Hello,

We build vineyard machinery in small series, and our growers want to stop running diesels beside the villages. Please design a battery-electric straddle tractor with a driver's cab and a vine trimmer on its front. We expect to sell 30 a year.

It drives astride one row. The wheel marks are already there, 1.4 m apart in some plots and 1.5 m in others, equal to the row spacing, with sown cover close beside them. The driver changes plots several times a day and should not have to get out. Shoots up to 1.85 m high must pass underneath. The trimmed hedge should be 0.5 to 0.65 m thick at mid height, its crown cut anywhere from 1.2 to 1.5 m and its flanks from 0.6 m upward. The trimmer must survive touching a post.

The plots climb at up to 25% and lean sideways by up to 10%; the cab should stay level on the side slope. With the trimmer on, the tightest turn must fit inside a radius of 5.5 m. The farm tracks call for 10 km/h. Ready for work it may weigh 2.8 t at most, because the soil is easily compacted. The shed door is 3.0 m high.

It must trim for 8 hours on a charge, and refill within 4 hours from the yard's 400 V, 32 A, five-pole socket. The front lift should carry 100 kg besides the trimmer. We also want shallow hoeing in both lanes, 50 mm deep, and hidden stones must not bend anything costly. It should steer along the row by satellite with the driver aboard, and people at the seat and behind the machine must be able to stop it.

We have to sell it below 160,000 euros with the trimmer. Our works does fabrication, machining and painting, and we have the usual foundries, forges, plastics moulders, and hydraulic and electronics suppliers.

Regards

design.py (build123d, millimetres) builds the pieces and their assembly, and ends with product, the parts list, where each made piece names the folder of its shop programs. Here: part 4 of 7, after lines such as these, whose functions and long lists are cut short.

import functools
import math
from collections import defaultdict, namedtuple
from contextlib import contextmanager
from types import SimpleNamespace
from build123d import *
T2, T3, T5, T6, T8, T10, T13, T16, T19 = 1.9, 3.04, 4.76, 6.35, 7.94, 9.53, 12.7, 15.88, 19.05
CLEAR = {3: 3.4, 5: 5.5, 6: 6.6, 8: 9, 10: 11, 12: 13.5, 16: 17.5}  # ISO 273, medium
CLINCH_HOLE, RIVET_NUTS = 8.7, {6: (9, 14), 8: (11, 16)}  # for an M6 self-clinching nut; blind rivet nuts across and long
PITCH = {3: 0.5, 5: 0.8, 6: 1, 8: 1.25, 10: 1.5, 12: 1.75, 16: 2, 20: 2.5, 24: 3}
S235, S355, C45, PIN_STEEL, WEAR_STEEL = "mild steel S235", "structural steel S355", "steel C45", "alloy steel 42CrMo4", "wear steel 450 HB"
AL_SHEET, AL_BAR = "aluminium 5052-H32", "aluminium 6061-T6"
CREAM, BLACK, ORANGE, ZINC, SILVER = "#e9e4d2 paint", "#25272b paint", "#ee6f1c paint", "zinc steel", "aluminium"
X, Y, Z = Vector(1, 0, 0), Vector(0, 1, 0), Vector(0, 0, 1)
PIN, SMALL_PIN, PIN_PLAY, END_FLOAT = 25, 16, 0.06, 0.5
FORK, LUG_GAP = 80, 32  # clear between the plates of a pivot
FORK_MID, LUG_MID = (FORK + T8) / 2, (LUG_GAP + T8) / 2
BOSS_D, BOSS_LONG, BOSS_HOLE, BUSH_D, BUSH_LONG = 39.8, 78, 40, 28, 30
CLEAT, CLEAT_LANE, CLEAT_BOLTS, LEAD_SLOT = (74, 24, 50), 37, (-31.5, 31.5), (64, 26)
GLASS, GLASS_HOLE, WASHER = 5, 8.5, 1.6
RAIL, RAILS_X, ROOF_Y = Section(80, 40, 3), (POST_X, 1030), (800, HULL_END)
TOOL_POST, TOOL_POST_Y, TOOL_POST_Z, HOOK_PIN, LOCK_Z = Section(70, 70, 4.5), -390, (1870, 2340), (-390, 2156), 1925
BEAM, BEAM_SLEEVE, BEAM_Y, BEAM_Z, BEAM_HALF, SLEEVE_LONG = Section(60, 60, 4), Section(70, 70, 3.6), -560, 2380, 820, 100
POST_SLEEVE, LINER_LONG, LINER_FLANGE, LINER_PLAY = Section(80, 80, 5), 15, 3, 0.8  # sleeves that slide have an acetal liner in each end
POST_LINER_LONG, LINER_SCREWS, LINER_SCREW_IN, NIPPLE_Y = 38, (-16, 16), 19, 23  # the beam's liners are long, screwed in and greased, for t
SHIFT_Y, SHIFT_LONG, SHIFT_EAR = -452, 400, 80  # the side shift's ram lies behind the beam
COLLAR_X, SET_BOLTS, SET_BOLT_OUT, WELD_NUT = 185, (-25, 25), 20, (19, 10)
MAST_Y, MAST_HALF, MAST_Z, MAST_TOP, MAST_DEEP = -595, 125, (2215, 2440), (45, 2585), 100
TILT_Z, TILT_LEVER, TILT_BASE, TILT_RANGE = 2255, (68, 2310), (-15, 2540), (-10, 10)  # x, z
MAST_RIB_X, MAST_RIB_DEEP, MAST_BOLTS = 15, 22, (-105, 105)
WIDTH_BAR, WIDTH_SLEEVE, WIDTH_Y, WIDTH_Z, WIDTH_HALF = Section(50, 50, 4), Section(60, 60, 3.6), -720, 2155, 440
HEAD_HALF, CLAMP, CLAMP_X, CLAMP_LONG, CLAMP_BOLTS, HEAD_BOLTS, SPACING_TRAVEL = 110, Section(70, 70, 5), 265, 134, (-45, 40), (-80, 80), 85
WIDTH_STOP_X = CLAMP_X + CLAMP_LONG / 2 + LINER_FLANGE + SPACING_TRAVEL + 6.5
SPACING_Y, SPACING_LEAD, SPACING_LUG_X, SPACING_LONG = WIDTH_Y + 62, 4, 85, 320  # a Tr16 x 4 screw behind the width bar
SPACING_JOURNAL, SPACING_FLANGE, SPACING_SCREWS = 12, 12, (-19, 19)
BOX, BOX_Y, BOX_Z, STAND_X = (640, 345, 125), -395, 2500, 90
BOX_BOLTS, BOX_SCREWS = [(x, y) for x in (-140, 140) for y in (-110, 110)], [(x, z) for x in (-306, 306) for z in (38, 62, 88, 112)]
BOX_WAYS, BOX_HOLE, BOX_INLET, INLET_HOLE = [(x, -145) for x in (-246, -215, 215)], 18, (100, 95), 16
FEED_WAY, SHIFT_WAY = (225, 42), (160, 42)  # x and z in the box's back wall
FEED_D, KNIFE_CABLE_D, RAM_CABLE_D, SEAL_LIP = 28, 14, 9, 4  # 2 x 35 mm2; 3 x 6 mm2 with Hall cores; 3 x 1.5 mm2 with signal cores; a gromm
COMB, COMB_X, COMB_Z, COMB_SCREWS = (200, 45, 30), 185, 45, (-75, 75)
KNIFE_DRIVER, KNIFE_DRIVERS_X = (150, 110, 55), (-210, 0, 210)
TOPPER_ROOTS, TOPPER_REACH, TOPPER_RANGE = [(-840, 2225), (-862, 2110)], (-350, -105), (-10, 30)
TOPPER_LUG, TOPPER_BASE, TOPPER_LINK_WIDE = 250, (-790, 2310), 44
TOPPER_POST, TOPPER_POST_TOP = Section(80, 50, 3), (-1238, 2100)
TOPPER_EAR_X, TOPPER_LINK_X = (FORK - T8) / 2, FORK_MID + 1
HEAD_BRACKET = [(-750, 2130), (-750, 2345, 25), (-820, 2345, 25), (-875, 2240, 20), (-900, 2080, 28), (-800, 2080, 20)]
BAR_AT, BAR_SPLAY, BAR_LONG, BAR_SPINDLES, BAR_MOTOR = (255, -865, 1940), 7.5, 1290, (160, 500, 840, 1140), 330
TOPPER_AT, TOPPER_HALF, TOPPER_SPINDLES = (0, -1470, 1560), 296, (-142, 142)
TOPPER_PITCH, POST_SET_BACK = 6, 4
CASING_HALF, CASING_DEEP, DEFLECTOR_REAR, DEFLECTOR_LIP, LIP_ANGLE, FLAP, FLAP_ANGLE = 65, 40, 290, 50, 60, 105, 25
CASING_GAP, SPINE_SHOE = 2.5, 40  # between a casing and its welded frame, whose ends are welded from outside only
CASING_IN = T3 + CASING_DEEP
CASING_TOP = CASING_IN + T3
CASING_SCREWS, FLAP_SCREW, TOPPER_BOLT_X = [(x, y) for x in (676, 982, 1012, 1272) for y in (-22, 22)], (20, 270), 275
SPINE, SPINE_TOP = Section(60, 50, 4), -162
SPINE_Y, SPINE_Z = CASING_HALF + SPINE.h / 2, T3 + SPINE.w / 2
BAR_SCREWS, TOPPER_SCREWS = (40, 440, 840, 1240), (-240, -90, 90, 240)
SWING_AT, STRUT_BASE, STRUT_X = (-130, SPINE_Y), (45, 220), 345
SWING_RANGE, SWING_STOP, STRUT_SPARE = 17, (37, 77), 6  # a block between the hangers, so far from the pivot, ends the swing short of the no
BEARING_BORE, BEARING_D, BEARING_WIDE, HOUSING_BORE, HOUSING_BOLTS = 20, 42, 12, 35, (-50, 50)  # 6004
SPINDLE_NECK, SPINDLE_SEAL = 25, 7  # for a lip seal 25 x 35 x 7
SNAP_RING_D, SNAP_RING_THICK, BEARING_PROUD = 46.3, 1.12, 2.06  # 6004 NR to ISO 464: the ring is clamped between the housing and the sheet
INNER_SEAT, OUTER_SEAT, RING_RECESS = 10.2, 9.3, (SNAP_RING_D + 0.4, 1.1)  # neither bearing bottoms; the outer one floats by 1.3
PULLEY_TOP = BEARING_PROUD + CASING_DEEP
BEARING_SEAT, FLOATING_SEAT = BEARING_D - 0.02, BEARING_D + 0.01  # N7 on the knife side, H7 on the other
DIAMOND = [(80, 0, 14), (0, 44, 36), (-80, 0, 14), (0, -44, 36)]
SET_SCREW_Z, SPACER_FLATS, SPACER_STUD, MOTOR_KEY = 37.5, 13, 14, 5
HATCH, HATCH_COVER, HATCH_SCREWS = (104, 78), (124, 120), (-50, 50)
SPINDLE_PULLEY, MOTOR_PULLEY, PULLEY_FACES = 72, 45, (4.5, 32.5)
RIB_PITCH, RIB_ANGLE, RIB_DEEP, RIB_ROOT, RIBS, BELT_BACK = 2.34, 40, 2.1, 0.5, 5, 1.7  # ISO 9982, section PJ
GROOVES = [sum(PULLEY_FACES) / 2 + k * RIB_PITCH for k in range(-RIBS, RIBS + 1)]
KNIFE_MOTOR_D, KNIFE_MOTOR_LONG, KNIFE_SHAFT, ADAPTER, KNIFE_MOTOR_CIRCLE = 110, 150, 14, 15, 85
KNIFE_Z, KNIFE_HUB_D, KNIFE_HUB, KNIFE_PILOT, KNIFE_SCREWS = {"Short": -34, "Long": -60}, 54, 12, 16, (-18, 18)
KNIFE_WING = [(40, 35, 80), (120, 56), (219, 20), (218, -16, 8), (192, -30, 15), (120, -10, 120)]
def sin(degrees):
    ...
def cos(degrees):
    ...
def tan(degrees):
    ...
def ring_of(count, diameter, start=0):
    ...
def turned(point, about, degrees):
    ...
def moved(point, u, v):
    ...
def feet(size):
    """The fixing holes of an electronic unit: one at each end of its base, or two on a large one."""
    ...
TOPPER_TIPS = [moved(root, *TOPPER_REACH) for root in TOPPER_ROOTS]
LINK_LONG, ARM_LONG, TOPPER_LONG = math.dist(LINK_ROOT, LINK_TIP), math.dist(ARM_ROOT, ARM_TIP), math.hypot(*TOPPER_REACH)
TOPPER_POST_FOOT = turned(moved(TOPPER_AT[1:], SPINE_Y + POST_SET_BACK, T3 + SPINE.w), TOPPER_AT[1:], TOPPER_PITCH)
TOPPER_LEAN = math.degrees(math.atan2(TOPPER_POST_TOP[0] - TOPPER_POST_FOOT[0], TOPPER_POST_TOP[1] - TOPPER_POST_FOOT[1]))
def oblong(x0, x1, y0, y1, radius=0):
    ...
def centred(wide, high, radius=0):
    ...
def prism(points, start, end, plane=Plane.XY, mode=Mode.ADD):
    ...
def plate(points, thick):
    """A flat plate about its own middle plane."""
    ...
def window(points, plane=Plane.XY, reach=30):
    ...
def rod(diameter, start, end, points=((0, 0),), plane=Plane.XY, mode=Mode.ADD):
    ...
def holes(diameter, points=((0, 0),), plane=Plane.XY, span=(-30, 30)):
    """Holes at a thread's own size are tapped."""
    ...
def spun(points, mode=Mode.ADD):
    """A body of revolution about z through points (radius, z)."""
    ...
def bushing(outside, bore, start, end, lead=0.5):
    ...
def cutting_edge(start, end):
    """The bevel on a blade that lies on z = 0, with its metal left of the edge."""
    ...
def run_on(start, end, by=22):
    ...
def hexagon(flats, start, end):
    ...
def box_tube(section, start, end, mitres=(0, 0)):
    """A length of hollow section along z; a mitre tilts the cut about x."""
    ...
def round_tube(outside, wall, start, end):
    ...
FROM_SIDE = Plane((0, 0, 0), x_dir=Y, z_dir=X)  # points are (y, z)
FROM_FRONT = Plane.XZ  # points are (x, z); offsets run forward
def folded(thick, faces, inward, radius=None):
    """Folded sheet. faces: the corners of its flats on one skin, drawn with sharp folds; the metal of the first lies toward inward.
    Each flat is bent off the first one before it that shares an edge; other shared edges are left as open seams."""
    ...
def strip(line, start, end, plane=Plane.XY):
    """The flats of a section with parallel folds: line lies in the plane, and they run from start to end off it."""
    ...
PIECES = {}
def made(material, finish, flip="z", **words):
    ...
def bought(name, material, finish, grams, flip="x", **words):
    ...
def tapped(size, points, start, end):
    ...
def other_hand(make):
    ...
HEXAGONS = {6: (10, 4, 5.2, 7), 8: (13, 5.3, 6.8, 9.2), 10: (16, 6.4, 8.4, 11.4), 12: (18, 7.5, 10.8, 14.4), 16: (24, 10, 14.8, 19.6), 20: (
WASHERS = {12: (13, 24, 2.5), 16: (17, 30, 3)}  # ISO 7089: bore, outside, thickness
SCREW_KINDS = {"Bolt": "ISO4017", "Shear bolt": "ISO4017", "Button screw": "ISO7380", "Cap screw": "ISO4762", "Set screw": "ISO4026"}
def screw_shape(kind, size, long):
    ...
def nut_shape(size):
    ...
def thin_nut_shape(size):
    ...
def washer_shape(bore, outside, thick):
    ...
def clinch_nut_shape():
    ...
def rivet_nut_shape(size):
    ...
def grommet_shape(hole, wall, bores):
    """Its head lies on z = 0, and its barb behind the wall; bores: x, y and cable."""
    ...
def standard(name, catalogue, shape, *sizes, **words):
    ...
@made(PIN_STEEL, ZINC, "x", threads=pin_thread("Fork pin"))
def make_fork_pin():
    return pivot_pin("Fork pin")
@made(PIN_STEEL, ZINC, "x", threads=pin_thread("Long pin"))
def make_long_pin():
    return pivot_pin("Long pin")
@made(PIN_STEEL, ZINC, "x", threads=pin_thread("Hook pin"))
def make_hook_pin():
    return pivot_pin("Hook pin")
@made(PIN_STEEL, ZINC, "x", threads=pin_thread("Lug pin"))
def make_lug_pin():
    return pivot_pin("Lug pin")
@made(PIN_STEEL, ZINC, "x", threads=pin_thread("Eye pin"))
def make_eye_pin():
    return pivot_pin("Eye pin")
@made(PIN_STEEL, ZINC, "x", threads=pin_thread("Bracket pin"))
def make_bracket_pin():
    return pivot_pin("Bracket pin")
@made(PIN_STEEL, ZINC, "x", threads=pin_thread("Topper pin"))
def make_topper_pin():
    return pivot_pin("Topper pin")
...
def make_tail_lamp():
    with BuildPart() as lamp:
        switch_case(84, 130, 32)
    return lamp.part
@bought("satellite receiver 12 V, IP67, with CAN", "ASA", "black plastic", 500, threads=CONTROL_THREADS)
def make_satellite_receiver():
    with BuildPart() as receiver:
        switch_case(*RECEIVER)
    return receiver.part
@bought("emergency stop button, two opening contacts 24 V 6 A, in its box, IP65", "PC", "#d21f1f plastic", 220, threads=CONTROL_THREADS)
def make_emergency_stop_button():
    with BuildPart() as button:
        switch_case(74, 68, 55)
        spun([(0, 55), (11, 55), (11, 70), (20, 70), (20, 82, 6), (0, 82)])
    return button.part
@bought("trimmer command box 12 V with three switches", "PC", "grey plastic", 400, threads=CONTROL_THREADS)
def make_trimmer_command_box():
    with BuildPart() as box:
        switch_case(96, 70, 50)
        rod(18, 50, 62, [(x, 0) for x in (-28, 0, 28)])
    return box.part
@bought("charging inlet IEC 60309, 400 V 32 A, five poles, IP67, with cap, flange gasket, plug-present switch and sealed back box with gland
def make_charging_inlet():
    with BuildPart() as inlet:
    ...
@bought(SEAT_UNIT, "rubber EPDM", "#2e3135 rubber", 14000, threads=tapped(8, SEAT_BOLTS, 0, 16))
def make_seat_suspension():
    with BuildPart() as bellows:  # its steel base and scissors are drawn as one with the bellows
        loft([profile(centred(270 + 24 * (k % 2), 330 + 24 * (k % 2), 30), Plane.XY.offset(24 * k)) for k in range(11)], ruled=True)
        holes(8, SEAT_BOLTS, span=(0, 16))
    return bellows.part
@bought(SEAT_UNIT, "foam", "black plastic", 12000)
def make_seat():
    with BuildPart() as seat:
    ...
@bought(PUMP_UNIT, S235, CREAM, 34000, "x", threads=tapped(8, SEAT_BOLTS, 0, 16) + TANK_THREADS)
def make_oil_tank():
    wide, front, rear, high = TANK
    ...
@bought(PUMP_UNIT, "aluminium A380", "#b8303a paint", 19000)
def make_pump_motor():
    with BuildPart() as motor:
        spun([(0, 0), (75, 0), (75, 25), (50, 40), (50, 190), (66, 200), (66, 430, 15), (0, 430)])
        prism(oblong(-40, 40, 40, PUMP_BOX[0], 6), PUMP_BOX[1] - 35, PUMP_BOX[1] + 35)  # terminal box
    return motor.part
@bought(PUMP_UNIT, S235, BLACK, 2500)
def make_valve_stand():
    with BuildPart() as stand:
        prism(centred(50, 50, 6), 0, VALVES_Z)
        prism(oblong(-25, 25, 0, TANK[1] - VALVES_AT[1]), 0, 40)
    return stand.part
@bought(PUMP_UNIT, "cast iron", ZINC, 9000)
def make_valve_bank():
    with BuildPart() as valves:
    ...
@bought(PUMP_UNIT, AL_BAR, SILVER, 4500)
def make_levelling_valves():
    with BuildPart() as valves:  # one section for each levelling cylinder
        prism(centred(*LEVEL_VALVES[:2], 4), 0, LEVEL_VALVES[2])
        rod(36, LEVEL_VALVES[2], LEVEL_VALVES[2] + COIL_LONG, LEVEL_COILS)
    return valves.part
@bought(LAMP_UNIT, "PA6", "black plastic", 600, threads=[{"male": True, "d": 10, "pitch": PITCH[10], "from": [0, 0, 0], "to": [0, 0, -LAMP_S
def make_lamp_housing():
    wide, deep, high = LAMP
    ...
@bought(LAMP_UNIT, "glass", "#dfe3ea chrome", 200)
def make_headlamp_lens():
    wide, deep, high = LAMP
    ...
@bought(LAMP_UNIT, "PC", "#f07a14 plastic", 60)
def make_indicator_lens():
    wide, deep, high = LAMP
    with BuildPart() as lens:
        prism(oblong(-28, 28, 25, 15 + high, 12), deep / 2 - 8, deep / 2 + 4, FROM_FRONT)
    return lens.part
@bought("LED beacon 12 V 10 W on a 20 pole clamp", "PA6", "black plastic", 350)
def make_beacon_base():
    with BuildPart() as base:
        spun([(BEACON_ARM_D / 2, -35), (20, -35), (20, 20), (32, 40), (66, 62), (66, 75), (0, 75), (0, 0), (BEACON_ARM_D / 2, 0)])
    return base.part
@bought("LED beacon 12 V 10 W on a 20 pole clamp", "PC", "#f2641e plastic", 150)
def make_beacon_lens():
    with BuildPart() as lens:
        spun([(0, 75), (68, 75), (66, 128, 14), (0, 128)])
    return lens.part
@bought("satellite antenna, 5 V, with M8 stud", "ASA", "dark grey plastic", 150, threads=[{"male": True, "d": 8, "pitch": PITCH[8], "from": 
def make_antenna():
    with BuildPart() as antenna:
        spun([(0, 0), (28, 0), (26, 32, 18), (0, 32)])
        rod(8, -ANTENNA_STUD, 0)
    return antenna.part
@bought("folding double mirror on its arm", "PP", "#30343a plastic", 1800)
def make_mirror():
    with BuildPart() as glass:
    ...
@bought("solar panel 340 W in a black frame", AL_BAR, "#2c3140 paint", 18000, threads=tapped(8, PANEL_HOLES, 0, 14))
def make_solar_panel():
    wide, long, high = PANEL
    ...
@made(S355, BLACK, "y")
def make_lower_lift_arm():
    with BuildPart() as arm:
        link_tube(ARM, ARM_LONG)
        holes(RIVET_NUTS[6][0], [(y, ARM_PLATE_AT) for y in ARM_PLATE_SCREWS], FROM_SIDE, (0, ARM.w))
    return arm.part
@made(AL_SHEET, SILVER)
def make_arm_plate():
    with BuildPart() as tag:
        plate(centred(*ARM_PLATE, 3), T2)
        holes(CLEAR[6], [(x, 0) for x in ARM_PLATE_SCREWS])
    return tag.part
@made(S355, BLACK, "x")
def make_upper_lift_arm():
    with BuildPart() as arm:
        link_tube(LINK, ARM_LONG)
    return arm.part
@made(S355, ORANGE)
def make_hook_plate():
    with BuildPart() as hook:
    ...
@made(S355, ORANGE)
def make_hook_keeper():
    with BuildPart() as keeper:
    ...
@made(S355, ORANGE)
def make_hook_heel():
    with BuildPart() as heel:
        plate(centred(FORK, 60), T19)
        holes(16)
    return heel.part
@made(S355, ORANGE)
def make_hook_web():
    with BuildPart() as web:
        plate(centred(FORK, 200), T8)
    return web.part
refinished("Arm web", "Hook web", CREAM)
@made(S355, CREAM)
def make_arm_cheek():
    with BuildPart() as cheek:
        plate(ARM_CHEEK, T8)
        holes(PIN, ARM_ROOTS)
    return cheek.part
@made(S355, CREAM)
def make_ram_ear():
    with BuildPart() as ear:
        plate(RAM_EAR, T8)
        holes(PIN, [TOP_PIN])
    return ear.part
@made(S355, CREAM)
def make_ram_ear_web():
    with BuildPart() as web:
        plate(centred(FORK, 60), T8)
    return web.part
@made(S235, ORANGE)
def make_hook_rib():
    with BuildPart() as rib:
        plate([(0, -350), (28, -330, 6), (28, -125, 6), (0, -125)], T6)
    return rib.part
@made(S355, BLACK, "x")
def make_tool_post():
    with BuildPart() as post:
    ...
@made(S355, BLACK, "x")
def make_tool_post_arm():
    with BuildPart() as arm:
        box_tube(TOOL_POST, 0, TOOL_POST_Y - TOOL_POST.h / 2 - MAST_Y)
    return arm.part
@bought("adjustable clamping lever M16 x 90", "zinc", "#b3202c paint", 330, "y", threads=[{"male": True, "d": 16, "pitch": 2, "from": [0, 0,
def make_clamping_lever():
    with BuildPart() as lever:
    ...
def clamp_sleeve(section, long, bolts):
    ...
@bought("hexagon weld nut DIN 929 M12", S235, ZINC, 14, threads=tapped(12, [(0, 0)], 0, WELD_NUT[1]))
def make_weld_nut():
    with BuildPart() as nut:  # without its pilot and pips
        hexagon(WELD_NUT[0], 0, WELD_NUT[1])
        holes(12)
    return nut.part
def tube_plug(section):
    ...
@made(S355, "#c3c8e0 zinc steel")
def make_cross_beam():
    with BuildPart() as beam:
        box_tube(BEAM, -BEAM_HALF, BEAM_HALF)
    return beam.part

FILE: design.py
@bought("ribbed plug for a 60 x 60 x 4 tube", "LDPE", "black plastic", 25)
def make_beam_plug():
    return tube_plug(BEAM)


@bought("ribbed plug for a 70 x 70 x 4.5 tube", "LDPE", "black plastic", 30)
def make_post_plug():
    return tube_plug(TOOL_POST)


@bought("ribbed plug for an 80 x 40 x 3 tube", "LDPE", "black plastic", 22)
def make_rail_plug():
    return tube_plug(RAIL)


@bought("ribbed plug for a 60 x 50 x 4 tube", "LDPE", "black plastic", 20)
def make_spine_plug():
    return tube_plug(SPINE)


def slide_liner(sleeve, tube):
    """Snaps into a sleeve's end; its ribs take up the scatter of the sleeve's bore and leave room for the seam."""
    w, h, wall = sleeve
    inside = lambda play: centred(w - 2 * wall - play, h - 2 * wall - play, wall)
    with BuildPart() as liner:
        prism(centred(w - 2, h - 2, 2 * wall - 1), 0, LINER_FLANGE)
        prism(inside(3), -LINER_LONG, 0)
        for z in (-4, -9, -14):
            prism(inside(0), z, z + 2)
        prism(centred(tube.w + LINER_PLAY, tube.h + LINER_PLAY, 1.5 * tube.wall), -LINER_LONG, LINER_FLANGE, mode=Mode.SUBTRACT)
    return liner.part


@bought("telescope liner 38 long for a 60 x 60 tube in an 80 x 80 x 5 tube, PTFE-filled, with holes for its screws", "acetal (POM)", "black plastic", 60)
def make_post_liner():
    w, h, wall = POST_SLEEVE
    with BuildPart() as liner:
        prism(centred(w - 2, h - 2, 2 * wall - 1), 0, LINER_FLANGE)
        prism(centred(w - 2 * wall - 0.4, h - 2 * wall - 0.4, wall), -POST_LINER_LONG, 0)
        prism(centred(BEAM.w + LINER_PLAY, BEAM.h + LINER_PLAY, 1.5 * BEAM.wall), -POST_LINER_LONG, LINER_FLANGE, mode=Mode.SUBTRACT)
        holes(6.2, [(x, -LINER_SCREW_IN) for x in LINER_SCREWS], FROM_FRONT, (-h, h))
    return liner.part


@bought("grease nipple DIN 71412 A M6", "free-cutting steel 11SMnPb30", ZINC, 3, threads=[{"male": True, "d": 6, "pitch": PITCH[6], "from": [0, 0, 0], "to": [0, 0, -5]}])
def make_grease_nipple():
    with BuildPart() as nipple:
        spun([(0, -5), (3, -5), (3, 3), (2, 5), (3.25, 8), (2.2, 10.5), (0, 10.5)])
        hexagon(7, 0, 3)
    return nipple.part


@bought("telescope liner for a 50 x 50 tube in a 70 x 70 x 5 tube", "acetal (POM)", "black plastic", 21)
def make_clamp_liner():
    return slide_liner(CLAMP, WIDTH_BAR)


LINER_HOLES = [(y, k * (SLEEVE_LONG / 2 - LINER_FLANGE - LINER_SCREW_IN)) for k in (-1, 1) for y in LINER_SCREWS]


@made(S355, BLACK)
def make_post_sleeve():
    with BuildPart() as sleeve:
        add(clamp_sleeve(POST_SLEEVE, SLEEVE_LONG - 2 * LINER_FLANGE, [0]))
        holes(6, [*LINER_HOLES, (NIPPLE_Y, 0)], FROM_FRONT, (-POST_SLEEVE.h, 0))
    return sleeve.part


@made(S355, ZINC)
def make_beam_collar():
    with BuildPart() as collar:
        box_tube(BEAM_SLEEVE, -SLEEVE_LONG / 2, SLEEVE_LONG / 2)
        holes(CLEAR[12], [(0, z) for z in SET_BOLTS], FROM_FRONT, (-BEAM_SLEEVE.h, 0))
        holes(CLEAR[12], plane=FROM_SIDE, span=(0, BEAM_SLEEVE.w))
    return collar.part


@made(S355, ORANGE)
def make_mast_sleeve():
    return clamp_sleeve(BEAM_SLEEVE, 2 * MAST_HALF, MAST_BOLTS)


@made(S355, ORANGE)
def make_shift_ear():
    reach = SHIFT_Y - BEAM_Y - BEAM_SLEEVE.h / 2
    with BuildPart() as ear:
        plate([(-16, 0), (SHIFT_EAR - 16, 0), (16, reach + 20, 16), (-20, reach + 20, 16)], T8)
        holes(SMALL_PIN, [(0, reach)])
    return ear.part


@made(S355, ORANGE)
def make_mast():
    (low, knee), (half, top) = MAST_Z, MAST_TOP
    back = [(x, MAST_Y, z) for x, z in ((-MAST_HALF, low), (MAST_HALF, low), (MAST_HALF, knee), (half, top), (-half, top), (-MAST_HALF, knee))]
    wings = [[(x, MAST_Y, low), (x, MAST_Y - MAST_DEEP, low), (x, MAST_Y - MAST_DEEP, knee - 30), (x, MAST_Y, knee)] for x in (-MAST_HALF, MAST_HALF)]
    face = FROM_FRONT.offset(-MAST_Y)
    with BuildPart() as mast:
        folded(T8, [back, *wings], -Y, T16)
        holes(PIN, [(0, TILT_Z)], face, (0, T8))
        holes(SMALL_PIN, [TILT_BASE], face, (0, T8))
        holes(32, [TILT_LEVER], face, (0, T8))  # lets the rod's pin in
        for x in (-62, 32):
            window(oblong(x, x + 30, 2455, 2505, 5), face, T8)
    return mast.part


@made(S355, ORANGE)
def make_mast_rib():
    low, top = BEAM_Z + BEAM_SLEEVE.h / 2, MAST_TOP[1] - 5
    with BuildPart() as rib:
        plate([(MAST_Y, low), (MAST_Y + MAST_RIB_DEEP, low), (MAST_Y + MAST_RIB_DEEP, top - 25, 20), (MAST_Y, top)], T13)
    return rib.part


@made(S355, ORANGE)
def make_mast_bridge():
    half = MAST_HALF - T8
    with BuildPart() as bridge:
        plate([(-half, MAST_Z[0]), (half, MAST_Z[0]), (half, 2258), (30, 2290, 20), (-30, 2290, 20), (-half, 2258)], T8)
        holes(PIN, [(0, TILT_Z)])
    return bridge.part


@made(S235, ORANGE)
def make_box_stand():
    low, high = BEAM_Z + BEAM_SLEEVE.h / 2, BOX_Z - T5
    with BuildPart() as stand:
        plate([(BEAM_Y - 25, low), (BEAM_Y + 25, low), (BOX_Y + 120, high - 20), (BOX_Y + 120, high), (BEAM_Y - 10, high)], T6)
    return stand.part


DRIVER_FEET = [moved(p, x, 0) for x in KNIFE_DRIVERS_X for p in feet(KNIFE_DRIVER)]

@made(S235, BLACK)
def make_box_shelf():
    with BuildPart() as shelf:
        plate(oblong(-165, 165, BEAM_Y - 10 - BOX_Y, 135, 10), T5)
        holes(CLEAR[8], BOX_BOLTS)
        holes(14, [p for p in DRIVER_FEET if abs(p[0]) < 165])  # room for the clinch nuts
    return shelf.part


COMB_HOLES = [(k * COMB_X + x, COMB_Z + COMB[2] / 2) for k in (-1, 1) for x in COMB_SCREWS]


@made(AL_SHEET, BLACK)
def make_control_box():
    wide, deep, high = BOX
    corners = centred(wide, deep)
    with BuildPart() as box:
        folded(T3, [[(x, y, 0) for x, y in corners], *strip(corners + corners[:1], 0, high)], Z)
        holes(CLEAR[8], BOX_BOLTS, span=(0, T3))
        holes(BOX_HOLE, BOX_WAYS, span=(0, T3))
        holes(CLINCH_HOLE, DRIVER_FEET, span=(0, T3))
        holes(CLINCH_HOLE, BOX_SCREWS, FROM_FRONT, (-deep, deep))
        holes(CLINCH_HOLE, COMB_HOLES, FROM_FRONT, (0, deep))
        holes(INLET_HOLE, [BOX_INLET], FROM_SIDE, (0, wide))
        holes(FEED_D + SEAL_LIP, [FEED_WAY], FROM_FRONT, (-deep, 0))
        holes(RAM_CABLE_D + SEAL_LIP, [SHIFT_WAY], FROM_FRONT, (-deep, 0))
    return box.part


@made(AL_SHEET, "#353a42 paint")
def make_control_box_lid():
    wide, deep, high = BOX
    with BuildPart() as lid:
        folded(T2, strip([(-deep / 2, 25), (-deep / 2, high + T3), (deep / 2, high + T3), (deep / 2, 25)], -wide / 2, wide / 2, FROM_SIDE), -Y, T3)
        holes(CLEAR[6], BOX_SCREWS, FROM_FRONT, (-deep, deep))
        holes(CLEAR[6], COMB_HOLES, FROM_FRONT, (0, deep))
        prism(oblong(SHIFT_WAY[0] - 18, FEED_WAY[0] + 28, 0, FEED_WAY[1] + 26, 10), -deep, 0, FROM_FRONT, Mode.SUBTRACT)  # clears the cables
    return lid.part


@bought("self-adhesive EPDM sponge strip 10 x 4.5", "foam", "black rubber", 4)
def make_lid_gasket():
    with BuildPart() as gasket:  # the box's end wall squeezes it by a third
        prism(centred(10, BOX[1] - 2 * T3), -4.5, 0)
    return gasket.part


@made(AL_SHEET, BLACK)
def make_cable_comb():
    long, deep, high = COMB
    with BuildPart() as comb:
        folded(T3, strip([(0, high), (0, 0), (-deep, 0)], -long / 2, long / 2, FROM_SIDE), -Y)
        holes(CLEAR[6], [(x, high / 2) for x in COMB_SCREWS], FROM_FRONT, (0, T3))
        for x in range(-75, 76, 25):
            window(oblong(x - 7, x + 7, -deep - 8, 16 - deep, 5), reach=T5)
    return comb.part


# ================================================================ Tilting head and topper arm
@made(S355, ORANGE)
def make_head_sleeve():
    return clamp_sleeve(WIDTH_SLEEVE, 2 * HEAD_HALF, HEAD_BOLTS)


@made(S355, ORANGE)
def make_head_stub():
    with BuildPart() as stub:
        box_tube(WIDTH_SLEEVE, 0, MAST_Y - T8 - 5 - WIDTH_Y - WIDTH_SLEEVE.h / 2)
    return stub.part


@made(S355, ORANGE)
def make_head_lever():
    low, (x, z) = WIDTH_Z + WIDTH_SLEEVE.h / 2, TILT_LEVER
    with BuildPart() as lever:
        plate([(-24, low), (24, low), (45, 2235, 30), (x + 30, z - 5, 20), (x - 5, z + 30, 20), (-40, 2285, 25), (-36, 2225, 30)], T8)
        holes(BOSS_HOLE + 0.2, [(0, TILT_Z)])
        holes(SMALL_PIN, [TILT_LEVER])
    return lever.part


@made(S355, ORANGE)
def make_head_bracket():
    with BuildPart() as bracket:
        plate(HEAD_BRACKET, T8)
        holes(SMALL_PIN, [*TOPPER_ROOTS, TOPPER_BASE])
    return bracket.part


@made(S355, ZINC)
def make_width_bar():
    with BuildPart() as bar:
        box_tube(WIDTH_BAR, -WIDTH_HALF, WIDTH_HALF)
        holes(RIVET_NUTS[8][0], [(0, k * WIDTH_STOP_X) for k in (-1, 1)], FROM_FRONT, (-WIDTH_BAR.h, 0))
    return bar.part


@made(S355, ORANGE, "x")
def make_bar_clamp():
    return clamp_sleeve(CLAMP, CLAMP_LONG, CLAMP_BOLTS)


SPACING_UNIT = "trapezoidal lead screw Tr16 x 4 with journal, hexagon end and bronze flange nut"
SPACING_SHOULDER = -T10 - END_FLOAT


@bought(SPACING_UNIT, C45, ZINC, 480, threads=[{"male": True, "d": 10, "pitch": PITCH[10], "from": [0, 0, SPACING_SHOULDER - 15], "to": [0, 0, SPACING_SHOULDER]}])
def make_spacing_screw():
    with BuildPart() as screw:  # its thread is drawn plain
        rod(10, SPACING_SHOULDER - 15, 0)
        rod(SPACING_JOURNAL - 0.1, SPACING_SHOULDER, 0)
        rod(20, 0, 5)
        rod(15.9, 0, SPACING_LONG - 15)
        hexagon(13, SPACING_LONG - 15, SPACING_LONG)
    return screw.part


@bought(SPACING_UNIT, "phosphor bronze", "bronze", 250)
def make_spacing_nut():
    with BuildPart() as nut:
        spun([(8, 0), (24, 0), (24, SPACING_FLANGE), (14, SPACING_FLANGE), (14, 35), (8, 35)])
        holes(CLEAR[5], [(0, z) for z in SPACING_SCREWS])
    return nut.part


def spacing_lug(sleeve, bore):
    plate([(WIDTH_Y + sleeve.h / 2 - SPACING_Y, -26), (24, -26, 12), (24, 26, 12), (WIDTH_Y + sleeve.h / 2 - SPACING_Y, 26)], T10)
    holes(bore)


@made(S355, ORANGE)
def make_spacing_screw_lug():
    with BuildPart() as lug:
        spacing_lug(WIDTH_SLEEVE, SPACING_JOURNAL)
    return lug.part


@made(S355, ORANGE)
def make_spacing_nut_lug():
    with BuildPart() as lug:
        spacing_lug(CLAMP, 22)
        holes(5, [(0, z) for z in SPACING_SCREWS])
    return lug.part


@made(S235, ORANGE)
def make_clamp_crest():
    with BuildPart() as crest:
        plate([(-20, 0), (CLAMP_LONG / 2, 0), (CLAMP_LONG / 2, 58, 30), (20, 66, 40), (-20, 50, 12)], T6)
        holes(14, [(-4, 30)])
        window(oblong(18, 42, 26, 80, 10))
    return crest.part


def hanger_top(z):
    """Where a hanger plate meets the clamp's underside."""
    return (BAR_AT[2] - WIDTH_Z + CLAMP.h / 2 + (z + T8 / 2) * sin(BAR_SPLAY)) / cos(BAR_SPLAY)


HANGER_SEAT = (WIDTH_Y - BAR_AT[1] - 28, WIDTH_Y - BAR_AT[1] + 28)
STOP_AT = turned(moved(SWING_AT, sum(SWING_STOP) / 2, (SPINE.h + T19) / 2), SWING_AT, SWING_RANGE)


@made(S355, ORANGE)
def make_inner_hanger():
    top = hanger_top(SPINE_Z - FORK_MID)
    with BuildPart() as hanger:
        plate([(top, HANGER_SEAT[0]), (-165, 58, 25), (-98, 58, 30), (-58, 138, 15), (-70, 166, 8), (top + 30, HANGER_SEAT[1], 20), (top, HANGER_SEAT[1])], T8)
        holes(PIN, [SWING_AT])
    return hanger.part


@made(S355, ORANGE)
def make_outer_hanger():
    top, (x, y) = hanger_top(SPINE_Z + FORK_MID), STRUT_BASE
    with BuildPart() as hanger:
        plate([(top, HANGER_SEAT[0]), (-160, 58, 25), (-60, 70, 30), (-10, 130, 40), (x + 28, y - 20, 20), (x + 20, y + 36, 22), (x - 48, y + 36, 15), (-110, HANGER_SEAT[1] + 10, 60), (top, HANGER_SEAT[1])], T8)
        holes(PIN, [SWING_AT])
        holes(SMALL_PIN, [STRUT_BASE])
    return hanger.part


@made(S355, ORANGE)
def make_swing_stop():
    with BuildPart() as stop:
        plate(centred(SWING_STOP[1] - SWING_STOP[0], FORK), T19)
    return stop.part


@made(S355, ORANGE)
def make_upper_topper_link():
    half = TOPPER_LINK_WIDE / 2
    with BuildPart() as link:
        with BuildSketch(Plane.XY.offset(-T8 / 2)), Locations((TOPPER_LONG / 2, 0)):
            SlotCenterToCenter(TOPPER_LONG, 2 * half)
        extrude(amount=T8)
        holes(SMALL_PIN, [(0, 0), (TOPPER_LONG, 0)])
    return link.part


@made(S355, ORANGE)
def make_lower_topper_link():
    half, end = TOPPER_LINK_WIDE / 2, TOPPER_LONG
    with BuildPart() as link:
        plate([(-half - 6, -half + 10, 18), (80, -half - 28, 40), (end + half, -half, 20), (end + half, half, 20), (90, half - 28, 40), (-half + 6, half + 8, 18)], T8)
        holes(SMALL_PIN, [(0, 0), (end, 0)])
    return link.part


@made(S355, ORANGE)
def make_topper_link_web():
    with BuildPart() as web:
        plate(centred(2 * TOPPER_LINK_X - T8, 84), T8)
    return web.part


@made(S355, ORANGE)
def make_topper_post():
    with BuildPart() as post:
        box_tube(TOPPER_POST, 0, math.dist(TOPPER_POST_FOOT, TOPPER_POST_TOP), (TOPPER_LEAN + TOPPER_PITCH, 0))
    return post.part


@made(S355, ORANGE)
def make_topper_ear():
    back = lambda z: (TOPPER_POST_FOOT[0] + (z - TOPPER_POST_FOOT[1]) * tan(TOPPER_LEAN) + TOPPER_POST.h / 2 / cos(TOPPER_LEAN), z)
    with BuildPart() as ear:
        plate([back(1950), (-1186, 1975, 22), (-1160, 2146, 24), (-1214, 2146, 20), back(TOPPER_POST_TOP[1] - TOPPER_POST.h / 2 * sin(TOPPER_LEAN))], T8)
        holes(SMALL_PIN, TOPPER_TIPS)
    return ear.part


# ================================================================ Cutters
KNIFE_MOTOR_UNIT = "brushless motor 48 V 1.5 kW, 4 N m, 8 N m peak, 4000 rpm, with Hall sensors"
SPINDLE_BEARING = "sealed ball bearing 6004-2RS C3, 20 x 42 x 12"
FIXED_BEARING = "sealed ball bearing 6004-2RS NR C3 with snap ring, 20 x 42 x 12"
KNIFE_MOTOR_Z = CASING_TOP + ADAPTER
KEYWAY_TOP = KNIFE_SHAFT / 2 + 2.3  # DIN 6885
KNIFE_MOTOR_SCREWS = ring_of(4, KNIFE_MOTOR_CIRCLE, 45)


def spine_tube(start, end, screws):
    box_tube(SPINE, start, end)
    holes(RIVET_NUTS[8][0], [(0, x) for x in screws], FROM_SIDE, (-SPINE.w, 0))


@made(S355, ORANGE, "y")
def make_bar_spine():
    with BuildPart() as spine:
        spine_tube(SPINE_TOP, BAR_LONG + T5, BAR_SCREWS)
        holes(BOSS_HOLE, [(0, SWING_AT[0])], FROM_SIDE, (-SPINE.w, SPINE.w))
    return spine.part


@made(S355, ORANGE)
def make_topper_spine():
    with BuildPart() as spine:
        spine_tube(-TOPPER_HALF, TOPPER_HALF, TOPPER_SCREWS)
        holes(RIVET_NUTS[8][0], [(0, k * TOPPER_BOLT_X) for k in (-1, 1)], FROM_SIDE, (0, SPINE.w))
    return spine.part


@made(S235, ORANGE)
def make_bar_end():
    with BuildPart() as end:
        plate([(-CASING_HALF, T3), (CASING_HALF, T3), (CASING_HALF, T3 + SPINE.w - 6), (-CASING_HALF, CASING_TOP + 3, 5)], T5)
    return end.part


@made(S235, ORANGE, "x")
def make_spine_shoe():
    rear, outer = SPINE_Y + SPINE.h / 2, T3 + SPINE.w
    with BuildPart() as shoe:
        folded(T3, strip([(CASING_HALF + 6, outer), (rear, outer), (rear, T3 + 8)], -SPINE_SHOE / 2, SPINE_SHOE / 2, FROM_SIDE), Z)
    return shoe.part


@made(S235, ORANGE)
def make_bar_gusset():
    with BuildPart() as gusset:
        plate([(-T5, CASING_HALF), (-T5, -20), (-16, -20), (-80, CASING_HALF - 10), (-80, CASING_HALF)], T6)
    return gusset.part


@made(S235, ORANGE)
def make_topper_end():
    with BuildPart() as end:
        plate([(-CASING_HALF, 0, 4), (150, 0, 4), (145, 45, 10), (122, 88, 12), (62, 88, 15), (-CASING_HALF, CASING_TOP + 5, 6)], T5)
        window([moved(p, SPINE_Y, SPINE_Z) + (SPINE.wall,) for p in centred(SPINE.h - 2 * SPINE.wall, SPINE.w - 2 * SPINE.wall)])
    return end.part


def spindle_holes(spindles, span):
    holes(BEARING_D + 0.3, [(x, 0) for x in spindles], span=span)
    holes(CLEAR[8], [(x + step, 0) for x in spindles for step in HOUSING_BOLTS], span=span)


def belt_hatch(x):
    """Opposite the motor: the way to its screws, and to its pulley for the belts."""
    window([moved(p, x, 0) + (10,) for p in centred(*HATCH)], reach=T3)
    holes(CLINCH_HOLE, [(x, y) for y in HATCH_SCREWS], span=(0, T3))


@made(AL_SHEET, "#8f9296 aluminium")
def make_hatch_cover():
    with BuildPart() as cover:
        plate(centred(*HATCH_COVER, 15), T2)
        holes(CLEAR[6], [(0, y) for y in HATCH_SCREWS])
    return cover.part


def deflector_lip(start, end):
    return strip([(DEFLECTOR_REAR, 0), (DEFLECTOR_REAR + DEFLECTOR_LIP * cos(LIP_ANGLE), -DEFLECTOR_LIP * sin(LIP_ANGLE))], start, end, FROM_SIDE)


@made(AL_SHEET, "#8f9296 aluminium")
def make_left_deflector():
    main = [(0, -CASING_HALF, 0), (BAR_LONG, -CASING_HALF, 0), (BAR_LONG, 120, 0), (BAR_LONG - 45, DEFLECTOR_REAR - 12, 0), (BAR_LONG - 45, DEFLECTOR_REAR, 0), (0, DEFLECTOR_REAR, 0)]
    up = lambda y, run: (-run * cos(FLAP_ANGLE), y, -run * sin(FLAP_ANGLE))
    flap = [up(-CASING_HALF, 0), up(DEFLECTOR_REAR - 10, 0), up(DEFLECTOR_REAR - 10, 20), up(135, FLAP - 10), up(0, FLAP - 10), up(-CASING_HALF, 20)]
    with BuildPart() as deflector:
        folded(T3, [main, *deflector_lip(10, BAR_LONG - 45), flap], Z, T5)
        spindle_holes(BAR_SPINDLES, (0, T3))
        belt_hatch(BAR_MOTOR)
        holes(CLEAR[8], [(x, SPINE_Y) for x in BAR_SCREWS], span=(0, T3))
        holes(CLEAR[6], [FLAP_SCREW], span=(0, T3))
    return deflector.part


@made(AL_SHEET, "#8f9296 aluminium")
def make_right_deflector():
    return other_hand(make_left_deflector)


@made(AL_SHEET, SILVER)
def make_topper_deck():
    half = TOPPER_HALF - CASING_GAP
    with BuildPart() as deck:
        folded(T3, [[(x, y, 0) for x, y in oblong(-half, half, -CASING_HALF, DEFLECTOR_REAR)], *deflector_lip(-half, half)], Z, T5)
        spindle_holes(TOPPER_SPINDLES, (0, T3))
        belt_hatch(0)
        holes(CLEAR[8], [(x, SPINE_Y) for x in TOPPER_SCREWS], span=(0, T3))
    return deck.part


def belt_casing(start, end, spindles, motor, screws=()):
    span, half = (CASING_IN, CASING_TOP), CASING_HALF - CASING_GAP
    with BuildPart() as casing:
        folded(T3, strip([(-half, T3), (-half, CASING_TOP), (half, CASING_TOP), (half, T3)], start + CASING_GAP, end - CASING_GAP, FROM_SIDE), Y, T3)
        spindle_holes(spindles, span)
        holes(MOTOR_PULLEY + 9, [(motor, 0)], span=span)
        if screws:
            holes(CLINCH_HOLE, screws, span=span)
        holes(CLEAR[6], [moved(p, motor, 0) for p in KNIFE_MOTOR_SCREWS], span=span)
    return casing.part


@made(AL_SHEET, SILVER, "y")
def make_bar_casing():
    return belt_casing(0, BAR_LONG, BAR_SPINDLES, BAR_MOTOR, CASING_SCREWS)


@made(AL_SHEET, SILVER)
def make_topper_casing():
    return belt_casing(-TOPPER_HALF, TOPPER_HALF, TOPPER_SPINDLES, 0)


def bearing_housing(bore, deep, bolt_hole, recess=None):
    """The seat opens at z = 0; the bearing stands proud and pilots the housing in the sheet."""
    seat, mouth = bore / 2, recess[1] if recess else 0
    with BuildPart() as housing:
        prism(DIAMOND, 0, T19)
        spun([(0, mouth), (seat + 0.5, mouth), (seat, mouth + 0.5), (seat, deep), (HOUSING_BORE / 2, deep), (HOUSING_BORE / 2, T19), (0, T19)], Mode.SUBTRACT)
        if recess:
            holes(recess[0], span=(0, mouth))
        holes(bolt_hole, [(x, 0) for x in HOUSING_BOLTS])
    return housing.part


@made(AL_BAR, SILVER, "y")
def make_inner_bearing_housing():
    return bearing_housing(BEARING_SEAT, INNER_SEAT, 8, RING_RECESS)


@made(AL_BAR, SILVER, "y")
def make_outer_bearing_housing():
    return bearing_housing(FLOATING_SEAT, OUTER_SEAT, CLEAR[8])


@made(S235, ORANGE)
def make_spindle_cover():
    with BuildPart() as cover:
        plate(DIAMOND, T3)
        holes(CLEAR[8], [(x, 0) for x in HOUSING_BOLTS])
    return cover.part


SPACER_THREADS = [{"male": True, "d": 8, "pitch": PITCH[8], "from": [0, 0, T3 - SPACER_STUD], "to": [0, 0, T3]}, *tapped(8, [(0, 0)], CASING_IN, CASING_IN - 20)]


@bought("hexagon spacer M8 x 40, male and female", "free-cutting steel 11SMnPb30", ZINC, 42, threads=SPACER_THREADS)
def make_casing_spacer():
    with BuildPart() as spacer:  # its stud holds the inner housing while the casing is off
        hexagon(SPACER_FLATS, T3, CASING_IN)
        rod(8, T3 - SPACER_STUD, T3)
        holes(8, span=(CASING_IN - 20, CASING_IN))
    return spacer.part


@bought("shaft seal 25 x 35 x 7 with dust lip", "rubber NBR", "black rubber", 6)
def make_spindle_seal():
    with BuildPart() as seal:
        bushing(HOUSING_BORE, SPINDLE_NECK, T19 - SPINDLE_SEAL, T19)
    return seal.part


@bought(SPINDLE_BEARING, "bearing steel 100Cr6", "steel", 25)
def make_spindle_bearing_inner_ring():
    with BuildPart() as ring:
        round_tube(27, 3.5, 0, BEARING_WIDE)
    return ring.part


@bought(SPINDLE_BEARING, "bearing steel 100Cr6", "steel", 44)
def make_spindle_bearing_outer_ring():
    with BuildPart() as ring:
        round_tube(BEARING_D, 7.2, 0, BEARING_WIDE)
    return ring.part


@bought(FIXED_BEARING, "bearing steel 100Cr6", "steel", 25)
def make_fixed_bearing_inner_ring():
    return make_spindle_bearing_inner_ring()


@bought(FIXED_BEARING, "bearing steel 100Cr6", "steel", 47)
def make_fixed_bearing_outer_ring():
    with BuildPart() as ring:
        add(make_spindle_bearing_outer_ring())
        bushing(SNAP_RING_D, BEARING_D - 2, BEARING_PROUD, BEARING_PROUD + SNAP_RING_THICK, 0.1)
    return ring.part


SPINDLE_END = PULLEY_TOP + BEARING_WIDE
SPINDLE_TIP = SPINDLE_END + 9  # 2 short of the cover


def knife_spindle(face):
    r, neck, hub, shoulder, pilot = BEARING_BORE / 2, SPINDLE_NECK / 2, KNIFE_HUB_D / 2, BEARING_PROUD - BEARING_WIDE, KNIFE_PILOT / 2 - 0.05
    with BuildPart() as spindle:
        spun([(0, face - 6), (pilot - 0.5, face - 6), (pilot, face - 5.5), (pilot, face), (hub - 0.5, face), (hub, face + 0.5), (hub, face + KNIFE_HUB - 0.5), (hub - 0.5, face + KNIFE_HUB),
              (neck, face + KNIFE_HUB), (neck, shoulder - 0.8), (neck - 0.8, shoulder), (r, shoulder), (r, SPINDLE_END - 4), (r - 0.5, SPINDLE_END - 3.5), (6.5, SPINDLE_END - 3.5), (6.5, SPINDLE_END - 0.5), (8, SPINDLE_END - 0.5),
              (8, SPINDLE_TIP - 1), (7, SPINDLE_TIP), (0, SPINDLE_TIP)])
        holes(8, [(x, 0) for x in KNIFE_SCREWS], span=(face, face + KNIFE_HUB))
    return spindle.part


SPINDLE_THREAD = [{"male": True, "d": 16, "pitch": 2, "from": [0, 0, SPINDLE_TIP], "to": [0, 0, SPINDLE_END - 0.5]}]


@made(C45, ZINC, "x", threads=SPINDLE_THREAD)
def make_short_spindle():
    return knife_spindle(KNIFE_Z["Short"])


@made(C45, ZINC, "x", threads=SPINDLE_THREAD)
def make_long_spindle():
    return knife_spindle(KNIFE_Z["Long"])


def pulley(diameter, bore, hub, ends, key=0):
    """Grooved for two ribbed belts, with a hub and its set screw; ends are the collars that meet the bearings."""
    r, b, (low, high), collar = diameter / 2, bore / 2, PULLEY_FACES, 13
    root, mouth = RIB_ROOT / 2, RIB_ROOT / 2 + RIB_DEEP * tan(RIB_ANGLE / 2)
    grooves = [p for z in GROOVES for p in ((r, z - mouth), (r - RIB_DEEP, z - root), (r - RIB_DEEP, z + root), (r, z + mouth))]
    with BuildPart() as wheel:
        spun([(b + 0.5, ends[0]), (collar, ends[0]), (collar, low), (r, low), *grooves, (r, high), (hub / 2, high), (hub / 2, ends[1] - 1), (collar, ends[1] - 1), (collar, ends[1]),
              (b + 0.5, ends[1]), (b, ends[1] - 0.5), (b, ends[0] + 0.5)])
        holes(5, [(0, SET_SCREW_Z)], FROM_FRONT, (0, hub))
        if key:
            prism(oblong(0, KEYWAY_TOP, -key / 2, key / 2), *ends, mode=Mode.SUBTRACT)
    return wheel.part


@made(AL_BAR, SILVER, "x")
def make_spindle_pulley():
    return pulley(SPINDLE_PULLEY, BEARING_BORE + 0.05, 36, (BEARING_PROUD, PULLEY_TOP))


@made(AL_BAR, SILVER, "x")
def make_motor_pulley():
    return pulley(MOTOR_PULLEY, KNIFE_SHAFT + 0.02, 30, (T3 + 0.5, CASING_IN), MOTOR_KEY)


@made(AL_BAR, SILVER, "x")
def make_motor_adapter():
    with BuildPart() as adapter:
        bushing(KNIFE_MOTOR_D, 50.05, CASING_TOP, KNIFE_MOTOR_Z, 1)
        holes(CLEAR[6], KNIFE_MOTOR_SCREWS, span=(CASING_TOP, KNIFE_MOTOR_Z))
    return adapter.part


@bought(KNIFE_MOTOR_UNIT, AL_BAR, "#c8cace aluminium", 3600, "y", threads=tapped(6, KNIFE_MOTOR_SCREWS, KNIFE_MOTOR_Z, KNIFE_MOTOR_Z + 15))
def make_knife_motor():
    r, face, end, b = KNIFE_MOTOR_D / 2, KNIFE_MOTOR_Z, KNIFE_MOTOR_Z + KNIFE_MOTOR_LONG, KNIFE_SHAFT / 2 + 0.05
    with BuildPart() as motor:
        spun([(b, face - 3), (25, face - 3), (25, face), (r, face), (r, end - 14), (r - 1, end - 14), (r - 1, end - 13), (r, end - 13), (r, end, 2), (0, end), (0, end - 6), (b, end - 6), (b, end - 18),
              (31, end - 18), (31, face + 18), (b, face + 18)])
        rod(20, end, end + 16, [(32, 0)])  # gland
        holes(8.5, ring_of(4, 90, 45), span=(end - 5, end))
        holes(6, KNIFE_MOTOR_SCREWS, span=(face, face + 15))
    return motor.part


@bought(KNIFE_MOTOR_UNIT, "electrical steel M270-35A", "steel", 1900)
def make_knife_motor_rotor():
    with BuildPart() as rotor:
        rod(KNIFE_SHAFT, 8, KNIFE_MOTOR_Z + KNIFE_MOTOR_LONG - 7)
        prism(oblong(0, KNIFE_SHAFT / 2 + 2, -MOTOR_KEY / 2, MOTOR_KEY / 2), 11, 39)  # key
        rod(60, KNIFE_MOTOR_Z + 19, KNIFE_MOTOR_Z + KNIFE_MOTOR_LONG - 19)
    return rotor.part


def stretch_belt(first, apart):
    """From a pulley of this diameter to a spindle's, along x; it is bought 2% shorter, and so pulls with 250 N in each strand."""
    lean = math.degrees(math.asin((SPINDLE_PULLEY - first) / 2 / apart))
    with BuildPart() as belt:  # only its back is drawn, without the ribs
        with BuildSketch(Plane.XY.offset(-RIBS * RIB_PITCH / 2)):
            for extra, mode in ((BELT_BACK, Mode.ADD), (0, Mode.SUBTRACT)):
                a, b = first / 2 + extra, SPINDLE_PULLEY / 2 + extra
                touch = lambda x, r, k: (x - r * sin(lean), k * r * cos(lean))
                with BuildLine() as run:
                    ThreePointArc(touch(0, a, 1), (-a, 0), touch(0, a, -1))
                    Line(touch(0, a, -1), touch(apart, b, -1))
                    ThreePointArc(touch(apart, b, -1), (apart + b, 0), touch(apart, b, 1))
                    Line(touch(apart, b, 1), touch(0, a, 1))
                make_face(mode=mode)
        extrude(amount=RIBS * RIB_PITCH)
    return belt.part


@bought("elastic ribbed belt 5 PJ 515", "rubber CR", "black rubber", 21, "y")
def make_motor_belt():
    return stretch_belt(MOTOR_PULLEY, BAR_MOTOR - BAR_SPINDLES[0])


@bought("elastic ribbed belt 5 PJ 460", "rubber CR", "black rubber", 19, "y")
def make_topper_belt():
    return stretch_belt(MOTOR_PULLEY, TOPPER_SPINDLES[1])


@bought("elastic ribbed belt 5 PJ 890", "rubber CR", "black rubber", 37, "y")
def make_long_belt():
    return stretch_belt(SPINDLE_PULLEY, BAR_SPINDLES[2] - BAR_SPINDLES[1])


@bought("elastic ribbed belt 5 PJ 810", "rubber CR", "black rubber", 34, "y")
def make_short_belt():
    return stretch_belt(SPINDLE_PULLEY, BAR_SPINDLES[3] - BAR_SPINDLES[2])


KNIFE_EDGES = [[p * k for p in run_on(KNIFE_WING[2], KNIFE_WING[1])] for k in (1, -1)]


@made(WEAR_STEEL, "#1f2124 paint")
def make_left_knife():
    with BuildPart() as knife:
        prism([*KNIFE_WING, *[(-p[0], -p[1], *p[2:]) for p in KNIFE_WING]], 0, T3)
        holes(KNIFE_PILOT + 0.2)
        holes(CLEAR[8], [(x, 0) for x in KNIFE_SCREWS])
        for edge in KNIFE_EDGES:
            cutting_edge(*edge)
    return knife.part


@made(WEAR_STEEL, "#1f2124 paint")
def make_right_knife():
    return other_hand(make_left_knife)


@made(S355, ZINC)
def make_knife_cap():
    with BuildPart() as cap:
        Cylinder(KNIFE_HUB_D / 2, T5)
        holes(KNIFE_PILOT + 0.4)
        holes(CLEAR[8], [(x, 0) for x in KNIFE_SCREWS])
    return cap.part


# ================================================================ Placing: what is written for the left side is mirrored for the right
PLACES, BODIES = defaultdict(list), defaultdict(list, frame=[])
JOINS, JOINTS, STOPS, LOOPS, COUPLES, DRIVES, SPRINGS, CABLES, WHEELS, DIGS, ORDER = ([] for _ in range(11))
now = SimpleNamespace(frame=Location(), side=1, body="frame", steps=ORDER, groups=defaultdict(int))


@contextmanager
def within(frame=Location(), **changes):
    before = dict(vars(now))
    vars(now).update(changes, frame=now.frame * frame)
    yield
    vars(now).update(before)


@contextmanager
def group(name, way=None, travel=1500, **changes):
    """What is built on the bench, and then brought in as one."""
    now.groups[name] += 1
    label, steps = f"{name} {now.groups[name]}", []
    with within(steps=steps, **changes):
        yield
    now.steps.append({"group": label, "steps": steps})
    step(["@" + label], way, travel)


def hand():
    return "left" if now.side > 0 else "right"


def sided(v):
    return Vector(now.side * v.X, v.Y, v.Z)


def spot(*point):
    return [round(v, 3) for v in sided((now.frame * Pos(*point)).position)]


def heading(way):
    return [round(v, 6) for v in Vector(spot(Vector(way) * 1000)) / 1000 - Vector(spot(0, 0, 0)) / 1000]


def across(x, y=0, z=0):
    """For a piece drawn in (y, z)."""
    return Location(Plane((x, y, z), x_dir=Y, z_dir=X))


def facing(y, x=0, z=0):
    """For a piece drawn in (x, z)."""
    return Location(Plane((x, y, z), x_dir=X, z_dir=-Y))


def axial(point, way, x=None):
    return Location(Plane(point, x_dir=x or (Y if abs(Vector(way).X) > 0.9 else X), z_dir=way))


def along(start, end, x=X):
    return axial(start, Vector(end) - Vector(start), x)

def copy(name, place=Location()):
    flip = PIECES[name].flip
    if now.side < 0 and name.startswith(("Left ", "Right ")):
        name, flip = name.replace("Left", "Right") if "Left" in name else name.replace("Right", "Left"), "x"
    plane = Plane(now.frame * place)
    turn = lambda axis: now.side if flip == axis else 1
    PLACES[name].append(Location(Plane(sided(plane.origin), x_dir=sided(plane.x_dir) * turn("x"), z_dir=sided(plane.z_dir) * turn("z"))))
    BODIES[now.body].append(f"{name}-{len(PLACES[name])}")
    return BODIES[now.body][-1]


def step(copies, way=None, travel=400, **words):
    """way: the side that it comes from, or a list of moves from its place outward."""
    if isinstance(way, list):
        words["path"] = [heading(move) for move in way]
    elif way is not None:
        words.update({"from": heading(way), "travel": travel})
    now.steps.append({"put": list(copies), **words})


def put(name, place=Location(), way=None, travel=400, **joins):
    new = copy(name, place)
    step([new], way, travel)
    JOINS.extend([new, other, kind] for kind, others in joins.items() for other in ([others] if isinstance(others, str) else others))
    return new


def unit(*parts, way=None, travel=400):
    """The parts of one bought unit: (name, place) or (name, place, body)."""
    copies = []
    for name, place, *body in parts:
        with within(body=body[0] if body else now.body):
            copies.append(copy(name, place))
    step(copies, way, travel)
    return copies


def lock_nuts(size, points, out, way=None):
    step([copy(standard(f"Lock nut M{size}", f"ISO7040 M{size}", nut_shape, size), axial(p, out)) for p in points], way or out, HEXAGONS[size][3] + 12)


def screws(kind, size, long, points, out, nut=None, way=None, nut_way=None, dry=False, washer=False):
    """Screws whose heads, or their washers, bear at the points and face out; nut: the grip, if they have lock nuts. The others get thread lock, unless dry."""
    name = standard(f"{kind} M{size}x{long}" + ", thread lock" * (not nut and not dry), f"{SCREW_KINDS[kind]} M{size}x{long}", screw_shape, kind, size, long)
    if washer:
        step([copy(standard(f"Washer M{size}", f"ISO7089 M{size}", washer_shape, *WASHERS[size]), axial(p, out)) for p in points], way or out, 10)
    copies = [copy(name, axial(Vector(p) + out * (WASHERS[size][2] if washer else 0), out)) for p in points]
    step(copies, way or out, long + 2)
    if nut:
        lock_nuts(size, [Vector(p) - Vector(out) * nut for p in points], -Vector(out), nut_way)
    return copies


def weld_nuts(sleeve, points, out, deep=(BEAM_SLEEVE.h - BEAM.h) / 2):
    """Nuts on a clamping sleeve; the call that is returned puts in their bolts, whose tips bear on the tube that lies so deep inside."""
    for p in points:
        put("Weld nut", axial(p, out), out, 20, weld=sleeve)

    def set_bolt(at, proud):
        with group("set bolt", out, 25):
            long = 5 * math.ceil((proud + deep) / 5)
            bolt, = screws("Bolt", 12, long, [at + out * (long - deep)], out, dry=True)
            put(standard("Jam nut M12", "ISO4035 M12", thin_nut_shape, 12), axial(at + out * WELD_NUT[1], out), -out, 25)
        return bolt
    return lambda proud=SET_BOLT_OUT: [set_bolt(Vector(p), proud) for p in points]


def liners(name, sleeve, centre, long):
    return [put(name, axial(Vector(centre) + way * long / 2, way), way, LINER_LONG + 5, press=sleeve) for way in (-X, X)]


def with_nuts(name, place, way, wall, *rows, **joins):
    """A sheet that gets its clinch nuts on the press before it goes in. rows: (the face that the screws come from, points on it)."""
    with group("sheet", way, 400):
        sheet = put(name, place, **joins)
        for face, points in rows:
            with within(face):
                for p in points:
                    put(standard("Clinch nut M6", "CLINCH M6", clinch_nut_shape), axial((*p, -wall), -Z), -Z, 8, press=sheet)
    return sheet


def rivet_nuts(tube, size, points, out):
    long = RIVET_NUTS[size][1]
    name = standard(f"Rivet nut M{size}", f"blind rivet nut M{size}, knurled, flush head", rivet_nut_shape, size, material=S235, grams=size - 2, threads=tapped(size, [(0, 0)], 0, -long))
    for p in points:
        put(name, axial(p, out), out, long + 2, crimp=tube)  # set by pulling, which bulges it behind the wall


def grommets(sheet, hole, wall, points, out, bores=None):
    """bores: x, y and cable; without them, the one cable that just fills the hole."""
    bores = bores or [(0, 0, hole - SEAL_LIP)]
    cables = ", ".join(str(d) for *_, d in bores)
    name = standard(f"Grommet {hole}x{wall:.0f} for {cables}", f"slit sealing grommet for a {hole} hole in {wall:.0f} sheet, for cables of {cables}", grommet_shape, hole, wall, bores,
                    material="rubber EPDM", finish="black rubber", grams=round(hole / 6))
    for p in points:
        put(name, axial(p, out), out, wall + 5, snap=sheet)


def cleat(at, out, wall, way=None, screws_way=None):
    """It holds a wheel motor's leads side by side along x, and is screwed on from behind the sheet."""
    put("Cable cleat", axial(at, out), way or out, 60)
    screws("Button screw", 5, 12 if wall == T3 else 16, [Vector(at) + X * x - out * wall for x in CLEAT_BOLTS], -out, way=screws_way, dry=True)


def screen_screws(points, out):
    step([copy("Screen washer", axial(p, out)) for p in points], out, 20)
    screws("Button screw", 6, 16, [Vector(p) + out * WASHER for p in points], out, dry=True)  # thread lock cracks polycarbonate
